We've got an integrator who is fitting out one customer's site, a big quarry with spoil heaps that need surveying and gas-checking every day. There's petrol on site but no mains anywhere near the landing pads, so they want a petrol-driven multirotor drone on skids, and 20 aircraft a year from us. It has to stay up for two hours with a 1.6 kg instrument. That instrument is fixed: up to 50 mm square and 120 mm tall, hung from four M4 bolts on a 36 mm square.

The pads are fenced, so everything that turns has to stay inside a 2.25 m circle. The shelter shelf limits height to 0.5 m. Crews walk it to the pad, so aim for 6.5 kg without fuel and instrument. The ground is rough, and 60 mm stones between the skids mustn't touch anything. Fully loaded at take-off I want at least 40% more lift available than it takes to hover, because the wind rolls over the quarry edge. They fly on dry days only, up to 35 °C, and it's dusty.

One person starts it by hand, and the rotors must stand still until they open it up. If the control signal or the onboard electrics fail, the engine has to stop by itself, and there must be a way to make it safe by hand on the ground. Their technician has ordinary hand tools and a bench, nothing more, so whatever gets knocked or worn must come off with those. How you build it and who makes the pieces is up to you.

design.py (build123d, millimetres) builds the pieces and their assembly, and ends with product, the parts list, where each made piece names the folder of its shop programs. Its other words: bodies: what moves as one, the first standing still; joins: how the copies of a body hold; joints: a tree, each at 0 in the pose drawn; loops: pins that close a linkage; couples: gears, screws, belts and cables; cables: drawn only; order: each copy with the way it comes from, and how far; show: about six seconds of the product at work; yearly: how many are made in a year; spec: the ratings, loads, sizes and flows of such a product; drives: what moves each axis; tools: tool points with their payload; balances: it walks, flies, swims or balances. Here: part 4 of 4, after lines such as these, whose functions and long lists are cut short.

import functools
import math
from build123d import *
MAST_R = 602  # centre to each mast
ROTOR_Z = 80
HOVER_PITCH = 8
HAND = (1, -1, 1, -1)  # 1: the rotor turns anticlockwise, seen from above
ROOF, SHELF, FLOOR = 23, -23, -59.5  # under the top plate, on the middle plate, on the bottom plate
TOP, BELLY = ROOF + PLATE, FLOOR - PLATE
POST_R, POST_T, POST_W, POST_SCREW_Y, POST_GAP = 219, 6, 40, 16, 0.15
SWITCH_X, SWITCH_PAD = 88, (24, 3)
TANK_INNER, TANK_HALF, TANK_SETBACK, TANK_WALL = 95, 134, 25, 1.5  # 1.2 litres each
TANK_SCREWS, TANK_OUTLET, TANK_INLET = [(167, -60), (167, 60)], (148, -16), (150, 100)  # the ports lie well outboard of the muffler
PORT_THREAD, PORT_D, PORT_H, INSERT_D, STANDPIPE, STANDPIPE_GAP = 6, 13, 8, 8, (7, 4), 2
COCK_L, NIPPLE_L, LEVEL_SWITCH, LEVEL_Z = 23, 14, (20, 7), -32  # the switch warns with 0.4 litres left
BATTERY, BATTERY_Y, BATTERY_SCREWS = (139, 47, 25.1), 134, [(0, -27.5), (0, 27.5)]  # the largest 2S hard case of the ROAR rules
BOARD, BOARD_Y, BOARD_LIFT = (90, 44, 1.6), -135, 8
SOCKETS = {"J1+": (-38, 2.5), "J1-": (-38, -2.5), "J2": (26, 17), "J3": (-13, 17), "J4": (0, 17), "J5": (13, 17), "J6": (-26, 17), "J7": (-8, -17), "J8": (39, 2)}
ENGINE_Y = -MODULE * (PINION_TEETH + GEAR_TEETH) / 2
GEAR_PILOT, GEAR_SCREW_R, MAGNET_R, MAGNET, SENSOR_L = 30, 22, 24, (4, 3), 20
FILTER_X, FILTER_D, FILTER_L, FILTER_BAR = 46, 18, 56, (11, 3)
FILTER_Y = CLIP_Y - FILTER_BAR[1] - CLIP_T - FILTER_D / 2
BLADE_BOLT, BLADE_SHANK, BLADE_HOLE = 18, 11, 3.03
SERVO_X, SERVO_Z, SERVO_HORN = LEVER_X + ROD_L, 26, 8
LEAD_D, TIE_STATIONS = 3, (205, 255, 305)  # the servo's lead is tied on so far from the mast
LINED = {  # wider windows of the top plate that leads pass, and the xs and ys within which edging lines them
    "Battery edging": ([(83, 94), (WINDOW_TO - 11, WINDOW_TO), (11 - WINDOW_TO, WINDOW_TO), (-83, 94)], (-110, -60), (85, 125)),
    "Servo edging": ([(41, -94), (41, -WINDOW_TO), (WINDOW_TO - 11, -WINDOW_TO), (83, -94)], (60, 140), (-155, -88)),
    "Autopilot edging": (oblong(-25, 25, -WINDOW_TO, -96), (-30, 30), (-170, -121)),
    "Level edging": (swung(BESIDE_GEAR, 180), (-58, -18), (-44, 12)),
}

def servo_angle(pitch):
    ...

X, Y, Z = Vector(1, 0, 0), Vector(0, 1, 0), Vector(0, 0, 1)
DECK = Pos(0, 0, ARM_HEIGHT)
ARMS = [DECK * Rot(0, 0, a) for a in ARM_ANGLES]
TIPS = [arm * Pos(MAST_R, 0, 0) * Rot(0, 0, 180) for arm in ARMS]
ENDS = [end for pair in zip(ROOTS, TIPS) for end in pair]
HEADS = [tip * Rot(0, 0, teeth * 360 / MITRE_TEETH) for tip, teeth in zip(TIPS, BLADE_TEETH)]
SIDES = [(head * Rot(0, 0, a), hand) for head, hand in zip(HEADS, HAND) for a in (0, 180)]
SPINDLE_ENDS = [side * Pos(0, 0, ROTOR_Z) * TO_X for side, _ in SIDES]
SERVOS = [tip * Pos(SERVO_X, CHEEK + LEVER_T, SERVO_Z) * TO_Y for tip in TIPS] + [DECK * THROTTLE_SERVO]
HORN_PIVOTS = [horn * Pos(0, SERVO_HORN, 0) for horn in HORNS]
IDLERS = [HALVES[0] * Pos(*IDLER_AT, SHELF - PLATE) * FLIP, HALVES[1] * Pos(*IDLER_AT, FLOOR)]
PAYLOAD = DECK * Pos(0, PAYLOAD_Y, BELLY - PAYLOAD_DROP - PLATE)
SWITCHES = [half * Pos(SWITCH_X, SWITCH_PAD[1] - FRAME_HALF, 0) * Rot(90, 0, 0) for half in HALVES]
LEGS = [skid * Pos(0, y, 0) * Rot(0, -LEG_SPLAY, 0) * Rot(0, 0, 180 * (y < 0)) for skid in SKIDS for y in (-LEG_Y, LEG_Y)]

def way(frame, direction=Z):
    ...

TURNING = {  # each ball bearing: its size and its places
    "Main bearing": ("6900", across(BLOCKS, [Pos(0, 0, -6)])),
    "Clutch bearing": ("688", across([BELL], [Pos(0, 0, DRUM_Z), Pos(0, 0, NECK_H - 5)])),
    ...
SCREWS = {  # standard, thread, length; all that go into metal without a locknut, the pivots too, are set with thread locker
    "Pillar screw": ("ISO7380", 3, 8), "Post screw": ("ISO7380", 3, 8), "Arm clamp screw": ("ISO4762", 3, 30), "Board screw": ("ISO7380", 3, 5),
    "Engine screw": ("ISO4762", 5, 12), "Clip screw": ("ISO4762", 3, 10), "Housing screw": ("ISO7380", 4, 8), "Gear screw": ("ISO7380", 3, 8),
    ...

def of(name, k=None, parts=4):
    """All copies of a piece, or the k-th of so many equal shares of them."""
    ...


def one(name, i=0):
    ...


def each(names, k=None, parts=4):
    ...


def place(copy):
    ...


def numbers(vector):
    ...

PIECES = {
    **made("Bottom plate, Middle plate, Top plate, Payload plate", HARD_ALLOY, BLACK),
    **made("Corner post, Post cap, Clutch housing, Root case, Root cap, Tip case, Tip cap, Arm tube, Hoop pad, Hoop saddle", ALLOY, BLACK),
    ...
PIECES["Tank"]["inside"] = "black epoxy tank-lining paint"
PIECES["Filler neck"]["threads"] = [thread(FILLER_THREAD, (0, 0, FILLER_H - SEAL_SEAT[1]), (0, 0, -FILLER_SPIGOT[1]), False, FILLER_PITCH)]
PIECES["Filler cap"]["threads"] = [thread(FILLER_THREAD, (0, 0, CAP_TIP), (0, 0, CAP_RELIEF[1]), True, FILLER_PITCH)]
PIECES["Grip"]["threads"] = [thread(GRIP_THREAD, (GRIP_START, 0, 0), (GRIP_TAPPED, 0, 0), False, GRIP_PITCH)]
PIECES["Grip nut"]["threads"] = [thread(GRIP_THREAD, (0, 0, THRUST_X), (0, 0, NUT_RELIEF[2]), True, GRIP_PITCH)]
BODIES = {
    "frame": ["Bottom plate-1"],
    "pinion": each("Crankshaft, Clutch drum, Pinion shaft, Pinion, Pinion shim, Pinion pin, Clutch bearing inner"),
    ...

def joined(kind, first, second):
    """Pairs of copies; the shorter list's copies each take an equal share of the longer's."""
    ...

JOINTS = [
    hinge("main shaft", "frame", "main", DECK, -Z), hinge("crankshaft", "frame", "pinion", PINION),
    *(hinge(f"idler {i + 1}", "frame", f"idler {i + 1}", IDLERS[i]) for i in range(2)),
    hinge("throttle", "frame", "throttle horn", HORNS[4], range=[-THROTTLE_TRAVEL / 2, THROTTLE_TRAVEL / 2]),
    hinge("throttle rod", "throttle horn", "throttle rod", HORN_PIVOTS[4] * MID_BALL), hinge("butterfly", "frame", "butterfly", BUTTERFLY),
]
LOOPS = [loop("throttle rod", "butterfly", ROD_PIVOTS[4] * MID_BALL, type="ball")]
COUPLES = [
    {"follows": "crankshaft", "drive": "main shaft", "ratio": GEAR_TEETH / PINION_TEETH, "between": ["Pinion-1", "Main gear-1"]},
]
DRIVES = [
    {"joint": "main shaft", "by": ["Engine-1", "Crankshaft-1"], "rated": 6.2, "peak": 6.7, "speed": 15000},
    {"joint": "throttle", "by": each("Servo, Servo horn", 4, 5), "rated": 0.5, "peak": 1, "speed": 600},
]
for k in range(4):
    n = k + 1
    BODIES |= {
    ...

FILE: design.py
PRESSED = [
    ("Main bearing outer", "Bearing block"), ("Main bearing inner", "Main shaft"), ("Freewheel", "Gear hub"),
    ("Clutch bearing outer", "Clutch housing"), ("Clutch bearing inner", "Pinion shaft"), ("Pinion pin", "Pinion shaft"),
    ("Idler bearing outer", "Idler roller"), ("Output bearing inner", "Output shaft"), ("Output pin", "Output shaft"), ("Pulley pin", "Output shaft"),
    ("Stub bearing outer", "Cartridge"), ("Stub bearing inner", "Stub shaft"), ("Stub pin", "Stub shaft"), ("Drive pin", "Drive socket"),
    ("Output bearing outer", "Root case"), ("Pulley bearing outer", "Root cap"), ("Pulley bearing inner", "Output shaft"),
    ("Steady bearing outer", "Shaft carrier"), ("Steady bearing inner", "Torque tube"), ("Carrier ring", "Arm tube"), ("Mast bearing inner", "Mast"), ("Mast pin", "Mast"),
    ("Slider bearing inner", "Slider"), ("Pitch plate", "Slider"), ("Guide pin", "Pitch plate"), ("Head rubber", "Rotor hub"), ("Head rubber", "Spindle"),
    ("Skid plug", "Skid"), ("Skid sleeve", "Skid"),
]

JOINS = [
    *(pair for a, b in PRESSED for pair in joined("press", of(a), of(b))),
    *joined("press", of("Grip bearing outer")[::2], of("Grip nut")),
    *joined("press", of("Mast bearing outer"), [c for k in range(4) for c in each("Tip case, Tip cap", k)]),
    *(pair for name in ("Root case", "Tip case", "Servo mount", "Post cap") for pair in joined("clamp", of(name), of("Arm tube"))),
    *joined("glue", of("Drive socket"), of("Torque tube")), *joined("glue", of("Filler neck"), of("Tank")),
    *joined("glue", of("Port insert"), of("Tank")), ["Level switch-1", "Tank-2", "glue"], ["Battery pad-1", "Battery holder-1", "glue"],
    *joined("glue", of("Slider bearing outer"), of("Pitch ring")), *joined("clamp", of("Filter clip"), of("Fuel filter")), *joined("clamp", of("Cable tie"), of("Arm tube")),
    *(pair for name in ("Roof edging", *LINED) for pair in joined("snap", of(name), of("Top plate"))), *joined("snap", of("Floor edging"), of("Bottom plate")),
    *joined("snap", of("Damper"), of("Top plate")), *joined("snap", of("Damper"), of("Avionics tray")),
    ["Autopilot-1", "Avionics tray-1", "glue"], ["Receiver-1", "Autopilot-1", "glue"], ["Regulator-1", "Top plate-1", "glue"],  # on double-sided foam tape, which is not drawn
]


def put(what, direction, travel):
    return [{"put": [what] if isinstance(what, str) else what, "from": numbers(direction), "travel": travel}]


def fit(what, travel, axis=Z):
    """One step a copy, each along an axis of its own."""
    return [step for copy in what for step in put(copy, way(place(copy), axis), travel)]


def screw_in(what):
    return [step for copy in what for step in fit([copy], SCREWS.get(copy.rpartition("-")[0], (0, 0, 7))[2] + 2)]


def bearing(name, i, travel, axis=Z):
    return put([one(f"{name} inner", i), one(f"{name} outer", i)], way(TURNING[name][1][i], axis), travel)


def group(name, first, steps, direction, travel):
    """Built aside on its first piece, then put in as one."""
    return [{"group": name, "steps": [{"put": first if isinstance(first, list) else [first]}, *steps]}, *put(f"@{name}", direction, travel)]


def cartridge_steps(i):
    """The shaft goes into the gear's bearing while that stands on an anvil; the far bearing follows under a sleeve that bears on both of its rings."""
    out = way(ENDS[i], X)
    return group(f"cartridge {i + 1}", one("Cartridge", i), [
        *bearing("Stub bearing", 2 * i, 8, -Z), *fit([one("Stub shaft", i)], 45), *bearing("Stub bearing", 2 * i + 1, 16),
        *fit([one("Stub shim", i)], 12, -Z), *fit([one("Stub gear", i)], 12, -Z), *fit([one("Stub pin", i)], 17)], out, 40)


def gearbox_steps(k, cap, shaft, kind, upper, lower):
    """The upright shaft goes in from below with its gear; the cap closes the case. upper, lower: its two bearings."""
    inside = [*fit([one(f"{kind} gear", k)], 90), *fit([one(f"{kind} pin", k)], 17), *fit([one(f"{kind} shim", k)], 90), *fit([one(f"{kind} spacer", k)], 90, -Z)]
    return [*bearing(*upper, 45, -Z), *group(f"{shaft} {k + 1}", one(shaft, k), inside, -Z, 100), *group(f"{cap} {k + 1}", one(cap, k), bearing(*lower, 8, -Z), -Z, 45)]


def root_steps(k):
    return group(f"root gearbox {k + 1}", one("Root case", k), gearbox_steps(k, "Root cap", "Output shaft", "Output", ("Output bearing", k), ("Pulley bearing", k)), Z, 40)


def idler_steps(i):
    stack = [*bearing("Idler bearing", 2 * i, 8, -Z), *fit([one("Idler shim", i)], 8), *bearing("Idler bearing", 2 * i + 1, 8),
             *fit([one("Idler stud", i)], 18), *fit([one("Idler spacer", i)], 6, -Z)]
    return [*group(f"idler {i + 1}", one("Idler roller", i), stack, way(IDLERS[i]), 35), *screw_in([one("Idler screw", i)])]


def servo_steps(i):
    return [*put(each("Servo, Servo horn", i, 5), way(SERVOS[i]), 40), *screw_in(of("Servo screw", i, 5))]


def grip_steps(j):
    """The bearings are stacked on the spindle in the open; the grip goes over them, and its nut is turned into it with thread locker."""
    out = way(SPINDLE_ENDS[j])
    return [*put(one("Grip shim", 2 * j), out, 26), *group(f"grip nut {j + 1}", one("Grip nut", j), bearing("Grip bearing", 2 * j, 8, -Z), out, 26),
            *put(each("Thrust race, Thrust washer", j, 8), out, 13), *put(one("Grip shim", 2 * j + 1), out, 8), *bearing("Grip bearing", 2 * j + 1, 8),
            *put(one("Spindle washer", j), out, 4), *screw_in([one("Spindle screw", j)]), *put(one("Grip", j), out, 35)]


def arm_steps(k):
    out, n = way(ARMS[k], X), k + 1
    carrier = group(f"carrier {n}", one("Shaft carrier", k), [*bearing("Steady bearing", k, 12, -Z), *fit(of("Carrier ring", k)[:1], 6, -Z), *fit(of("Carrier ring", k)[1:], 6)], out, 230)
    ends = [*fit(of("Drive socket", k), 15, -Z), *fit(of("Drive pin", k), 10)]
    tube = [*group(f"torque tube {n}", one("Torque tube", k), carrier + ends, out, 460), *put(one("Servo mount", k), out, 120), *screw_in(each("Dog screw, Mount screw", k)), *servo_steps(k)]
    slider = [*bearing("Slider bearing", k, 21), *fit([one("Pitch ring", k)], 21), *fit([one("Pitch plate", k)], 16), *fit([one("Guide pin", k)], 8)]
    hub = [*fit(of("Head rubber", k), 6), *fit([one("Spindle", k)], 48), *grip_steps(2 * k), *grip_steps(2 * k + 1)]
    tip = [*gearbox_steps(k, "Tip cap", "Mast", "Mast", ("Mast bearing", 2 * k), ("Mast bearing", 2 * k + 1)), *screw_in(of("Cap screw", k)), *cartridge_steps(2 * k + 1),
           *group(f"slider {n}", one("Slider", k), slider, Z, 40), *put(one("Pitch lever", k), -out, 60), *screw_in(each("Lever pivot, Ring pivot", k)),
           *group(f"hub {n}", one("Rotor hub", k), hub, Z, 15), *fit([one("Hub bolt", k)], BLADE_BOLT + 2), *fit([one("Hub nut", k)], 8),
           *(step for j in (2 * k, 2 * k + 1) for step in put(each("Pitch link, Plate ball, Grip ball", j, 8), way(SIDES[j][0], Y * HAND[k]), 12)), *screw_in(each("Plate pivot, Grip pivot", k))]
    return [*cartridge_steps(2 * k), *group(f"arm {n}", one("Arm tube", k), tube, out, 120), *group(f"rotor unit {n}", one("Tip case", k), tip, out, 45),
            *screw_in(each("Lock screw, Clamp screw", k)), *put(each("Pushrod, Horn ball, Rod ball", k, 5), way(HORN_PIVOTS[k]), 10), *screw_in([one("Horn pivot", k), one("Rod pivot", k)])]


def skid_steps(s):
    up = way(LEGS[2 * s])
    return group(f"skid {s + 1}", one("Skid", s), [
        {"put": [one("Skid sleeve", s)], "along": one("Skid", s)}, *fit(of("Skid plug", s, 2), 12), *put(of("Foot", s, 2), up, 15),
        *put(of("Skid bush", s, 2), -up, 22), *screw_in(of("Foot screw", s, 2)), *put(of("Leg collar", s, 2), up, 20)], -up, 70)


# Service. With the cocks shut, the power unit drops out below on eight screws, reached from above with the avionics tray unclipped; the rear
# one through a hole of the main gear. With it and the idlers out, both belts pass under the pulleys and leave through the bottom plate. Battery
# and board lie behind the two bay covers. A rotor unit pulls off its arm after its braces, its pushrod and two screws; the torque tube is then
# drawn out by its socket, with long-nosed pliers. The turnbuckles set zero pitch and tracking. Gearboxes and sockets are packed with grease.
ORDER = [
    {"put": ["Bottom plate-1"]}, *put(each("Floor edging, Board standoff, Pillar, Corner post"), Z, 10),
    *screw_in(of("Pillar screw", 0, 2) + of("Board screw", 0, 2) + of("Post screw")), *idler_steps(1),
    *put(of("Hoop pad"), -Z, 5), *put(of("Hoop"), -Z, 20), *put(of("Hoop saddle"), -Z, 22), *screw_in(of("Saddle screw")), *skid_steps(0), *skid_steps(1),
    *fit(of("Cross tie"), 15), *screw_in(of("Leg bolt")), *fit(of("Leg nut"), 10),
    *put(of("Payload post"), -Z, 5), *screw_in(of("Payload screw", 0, 2)), *put("Payload plate-1", -Z, 5), *screw_in(of("Payload screw", 1, 2)),
    *group("power unit", "Clutch housing-1", [
        *bearing("Clutch bearing", 0, 32, -Z), *bearing("Clutch bearing", 1, 8),
        *put("Pinion shaft-1", -Z, 105), *put(each("Engine, Crankshaft, Clutch drum, Fan shroud, Recoil starter, Plug cap, Carburettor, Air filter, Muffler, Throttle lever"), -Z, 28),
        *screw_in(of("Engine screw")), *fit(["Pinion pin-1"], 42), *put("Pinion shim-1", Z, 24), *put("Pinion-1", Z, 24), *fit(["Pinion pin-2"], 17),
        *group("filters", "Filter bracket-1", [*put(of("Filter clip"), -Y, 10), *put(of("Fuel filter"), -Z, 20), *screw_in(of("Clip bolt")), *fit(of("Clip nut"), 10)], -Y, 25),
        *screw_in(of("Clip screw"))], -Z, 75),
    *screw_in(of("Housing screw")),
    *put(each("Pushrod, Horn ball, Rod ball", 4, 5), Y, 10), *screw_in([one("Rod pivot", 4)]),
    *group("throttle servo", "Throttle bracket-1", servo_steps(4), -X, 70), *screw_in(of("Bracket screw")),
    *screw_in([one("Horn pivot", 4)]),
    *group("belt deck", "Middle plate-1", [
        *(step for k in range(4) for step in root_steps(k)),
        *screw_in(of("Root screw")), *group("lower block", "Bearing block-1", bearing("Main bearing", 0, 8, -Z), Z, 10), *screw_in(of("Block screw", 0, 2)),
        *group("main shaft", "Main shaft-1", put("Main spacer-1", -Z, 45), Z, 45), *put("Pulley key-1", X, 6), *put(of("Output pulley", 1, 2), -Z, 32), *idler_steps(0),
        *put("Belt-1", -Z, 32), *put("Drive pulley-1", -Z, 35), *put("Shaft washer-1", -Z, 5), *screw_in(["Shaft screw-1"]),
        *put("Belt-2", -Z, 15), *put(of("Output pulley", 0, 2), -Z, 22), *fit(of("Pulley pin"), 20),
        *group("main gear", "Main gear-1", [*put("Magnet-1", -Z, 8), *put("Gear hub-1", -Z, 22), *put("Freewheel-1", -Z, 28), *screw_in(of("Gear screw"))], Z, 38),
        *put("Main spacer-2", Z, 20), *group("upper block", "Bearing block-2", bearing("Main bearing", 1, 8, -Z), Z, 10),
        *put("Shaft washer-2", Z, 5), *screw_in(["Shaft screw-2"])], Z, 75),
    *screw_in(of("Pillar screw", 1, 2) + of("Neck screw")),
    *(step for k in range(4) for step in arm_steps(k)), *put(of("Post cap"), Z, 15),
    *put("Servo board-1", Z, 85), *screw_in(of("Board screw", 1, 2)), *put("Battery-1", Z, 85),
    *group("battery holder", "Battery holder-1", put("Battery pad-1", -Z, 30), Z, 85), *screw_in(of("Battery screw")),
    *group("vented tank", "Tank-1", put(of("Port insert", 0, 2), -Z, 10), Z, 100),
    *group("feed tank", "Tank-2", [*put(of("Port insert", 1, 2), -Z, 10), *fit(["Level switch-1"], 5)], Z, 100),
    *screw_in(of("Tank screw")), *put(of("Filler neck"), Z, 10), *fit(each("Fuel cock, Vent valve, Hose nipple"), 8),
    *(step for i in range(2) for step in group(f"cover {i + 1}", one("Bay cover", i), [*fit([one("Switch", i)], 22, -Z), *fit([one("Switch nut", i)], 20)], way(SWITCHES[i]), 25)),
    *screw_in(of("Cover screw", 0, 2)),
    *group("roof", "Top plate-1", [*put(each("Antenna, Hall sensor"), Z, 22), *fit(of("Sensor nut"), 22), *put(each(", ".join(("Damper, Regulator, Roof edging", *LINED))), Z, 6)], Z, 25),
    *screw_in(each("Roof screw, Arm clamp screw") + of("Block screw", 1, 2) + of("Cover screw", 1, 2)),
    *put("Avionics tray-1", Z, 8), *put("Autopilot-1", Z, 12), *put("Receiver-1", Z, 5), *put("Avionics hood-1", Z, 42), *screw_in(of("Hood screw")),
    *(step for i in range(2) for step in group(f"filler {i + 1}", one("Filler cap", i), put(one("Filler seal", i), -Z, 12), Z, 12)),
    {"put": of("Cable tie"), "in_place": "tied"}, *fit(of("Brace"), 25, Y), *screw_in(of("Brace screw")), *fit(of("Brace nut"), 8),
    *fit(of("Blade"), 26, X), *fit(of("Blade bolt"), BLADE_BOLT + 2), *fit(of("Blade nut"), 10),
]


def cable(d, finish, points, start=None, end=None):
    """Through points of the airframe; it leaves and arrives along start and end."""
    at = [(DECK * Pos(Vector(p))).position for p in points]
    legs = [(b - a).normalized() for a, b in zip(at, at[1:])]
    ways = [Vector(start or legs[0]), *((a + b).normalized() for a, b in zip(legs, legs[1:])), Vector(end or legs[-1])]
    return {"d": d, "finish": finish, "through": [["frame", numbers(p), numbers(w)] for p, w in zip(at, ways)]}


def to_board(socket):
    """The last stretch, down into a socket of the servo board."""
    x, y = SOCKETS[socket]
    return [(x, y + BOARD_Y, FLOOR + BOARD_LIFT + BOARD[2] + z) for z in (22, 4)]


def along_arm(k):
    """From a pitch servo, along the top of its arm and over the corner post."""
    run = MAST_R - POST_R
    stops = [(SERVO_X + 30, -20, 24), (SERVO_X + 50, -16, 21), (SERVO_X + 85, 0, 14), (TIE_STATIONS[0] - 10, 0, 14), (TIE_STATIONS[-1] + 10, 0, 14), (run - 50, 0, 14), (run - 14, 0, 27), (run + 6, 0, 28)]
    return [(DECK.inverse() * TIPS[k] * Pos(p)).position for p in stops]


# Supply rails
#   7.4 V, 10 A: battery, through the master switch on the rear cover, to the regulator
#   6 V, 10 A:   regulator to the servo board (J1); each servo draws 1.8 A stalled, from J2 to J5 (pitch) and J6 (throttle)
#   5 V, 3 A:    regulator to the autopilot, which feeds receiver, antenna, Hall sensor and level switch; the same lead brings it
#                the pack's voltage, so that it warns of a low pack or of low fuel, and lands
# The autopilot's five pulses and its run signal reach the board at J7. Without that signal or without supply, the board's relay
# grounds the magneto through J8 and stops the engine; the stop switch on the front cover does the same through a lead of its own.
# Leads of 2.5 mm are single cores of 1.5 mm2. Thicker ones hold supply, return and signals in one braided sleeve; cores and plugs are not drawn
RED, LEAD, HOSE, HOSE_Y = "red rubber", "black rubber", "dark grey rubber", ENGINE_Y + FILTER_Y
CABLES = [
    cable(2.5, RED, [(-BATTERY[0] / 2, 146, -46), (-84, 144, -32), (-85, 141, -12), (-85, 153.7, 0)], -X, Y),
    cable(2.5, LEAD, [(-91, 153.7, 0), (-88, 140, 8), (-84, 130, 22), (-83, 112, 29), (-84, 0, 29), (-88, -125, 29)], -Y, -Y),
    cable(2.5, LEAD, [(-BATTERY[0] / 2, 126, -46), (-80, 126, -32), (-78, 124, 14), (-77, 108, 29), (-78, 0, 29), (-80, -125, 29)], -X, -Y),
    cable(2.5, RED, [(-65, -144, 30), (-49, -144, 22), (-42, -140, -10), *to_board("J1+")], X, -Z),
    cable(2.5, LEAD, [(-65, -150, 30), (-49, -150, 22), (-42, -146, -10), *to_board("J1-")], X, -Z),
    cable(3, LEAD, [(-65, -134, 31), (-30, -140, 34), (-6, -132, 41), (-5, -112, 42)], X, Y),
    cable(4, LEAD, [(2, -112, 42), (2, -126, 42), (2, -143, 22), (0, -147, -8), *to_board("J7")], -Y, -Z),
    cable(3, LEAD, [(23.5, -100, 58), (36, -100, 50), (27, -100, 42)], X, -X),
    cable(3, LEAD, [(86, 76, 30), (70, 30, 29), (20, -26, 33), (5, -46, 42), (4, -68, 42)], -Y, -Y),
    cable(3, LEAD, [(0, MAGNET_R, TOP + 5), (0, 10, 42), (-4, -20, 42), (-4, -68, 42)], Z, -Y),
    cable(3, LEAD, [*along_arm(0), (114, 108, 28), (102, 60, 28), (92, 0, 28), (84, -90, 29), (72, -114, 24), (52, -122, -8), *to_board("J2")], end=-Z),
    cable(3, LEAD, [*along_arm(1), (-112, 108, 28), (-94, 70, 29), (-90, 0, 29), (-64, -80, 33), (-54, -120, 33), (-46, -133, 25), (-42, -133, 8), (-20, -124, -14), *to_board("J3")], end=-Z),
    cable(3, LEAD, [*along_arm(2), (-142, -128, 28), (-118, -112, 30), (-76, -112, 34), (-60, -126, 33), (-52, -136, 25), (-48, -137, 8), (-8, -128, -12), *to_board("J4")], end=-Z),
    cable(3, LEAD, [*along_arm(3), (116, -138, 28), (86, -134, 20), (36, -126, -10), *to_board("J5")], end=-Z),
    cable(3, LEAD, [(-88, 66, -87), (-104, 56, -82), (-94, 10, -68), (-88, -60, -68), (-66, -98, -70), (-59, -112, -58), (-54, -116, -28), (-40, -118, -18), *to_board("J6")], -X, -Z),
    cable(3, LEAD, [(44.5, -89, -106), (58, -102, -94), (60, -112, -62), (60, -120, -30), (50, -130, -18), *to_board("J8")], end=-Z),
    cable(3, LEAD, [(SWITCH_X, -153.7, 0), (82, -142, -10), (66, -130, -40), (65, -120, -62), (64, -102, -100), (48, -84, -112)], Y),
    cable(3, LEAD, [(LEVEL_SWITCH[1] / 2 - TANK_INNER, 0, LEVEL_Z + LEVEL_SWITCH[0] / 2), (-84, 0, 0), (-64, -6, 22), (-40, -18, 32), (-6, -40, 35), (0, -54, 37.5), (0, -68, 37.5)], Z, -Y),
    cable(5, LEAD, [(0, 83, -129), (0, 77, -113), (0, 61, -107)], Z, -Y),  # spark lead
    # The tanks lie in series. Air enters the right one through the vent valve; its fuel runs through cock and filter to the left one's standpipe,
    # so that this stays full to the last and feeds the carburettor. Each hose end has a spring clip, which is not drawn
    *(cable(5, HOSE, [(s * TANK_OUTLET[0], s * TANK_OUTLET[1], FLOOR - PORT_H - COCK_L), (s * 144, s * TANK_OUTLET[1] - 22, -112), (s * 116, -84, -106),
                      (s * 58, -106, -114), (s * FILTER_X, HOSE_Y, -143)], -Z, -Z) for s in (-1, 1)),
    cable(5, HOSE, [(FILTER_X, HOSE_Y, -215), (26, -114, -236), (-50, -124, -232), (-110, -112, -180), (-146, -102, -120), (-TANK_INLET[0], -TANK_INLET[1], FLOOR - PORT_H - NIPPLE_L)], -Z, Z),
    cable(5, HOSE, [(-FILTER_X, HOSE_Y, -215), (-52, -90, -234), (-60, -40, -232), (-60, 0, -208), (-60, 7, -175)], -Z, Z),
]


def pitched(*degrees):
    return {f"pitch {k + 1}": round(servo_angle(pitch) - servo_angle(HOVER_PITCH), 1) for k, pitch in enumerate(degrees)}


product = {
    "name": "Petrol-driven variable-pitch quadrotor",
    "yearly": 20,
    "pieces": PIECES, "bodies": BODIES, "joins": JOINS, "joints": JOINTS, "loops": LOOPS, "couples": COUPLES, "drives": DRIVES, "order": ORDER, "cables": CABLES,
    "balances": True,
    "tools": [{"on": "Payload plate-1", "at": numbers(PAYLOAD.position), "payload_kg": 1.6}],
    "show": [
        {"move": {"main shaft": 180, "throttle": -30, **pitched(0, 0, 0, 0)}, "seconds": 1},
        {"move": {"main shaft": 900, "throttle": 35, **pitched(14, 14, 14, 14)}, "seconds": 1.5, "steady": True},
        {"move": {"main shaft": 1620, "throttle": 10, **pitched(2, 14, 14, 2)}, "seconds": 1.5, "steady": True},
        {"move": {"main shaft": 2160, "throttle": -35, **pitched(-6, -6, -6, -6)}, "seconds": 1.1, "steady": True},
        {"move": {"main shaft": 2520, "throttle": 0, **pitched(8, 8, 8, 8)}, "seconds": 0.9},
    ],
    "spec": {
        "grams": 6500,
        "volts": 7.4,
        "loads": [{"on": "Rotor hub-1", "newtons": 42, "way": [0, 0, 1], "at": numbers((HEADS[0] * Pos(0, 0, ROTOR_Z)).position)}],  # a rotor's thrust at full power
    },
}
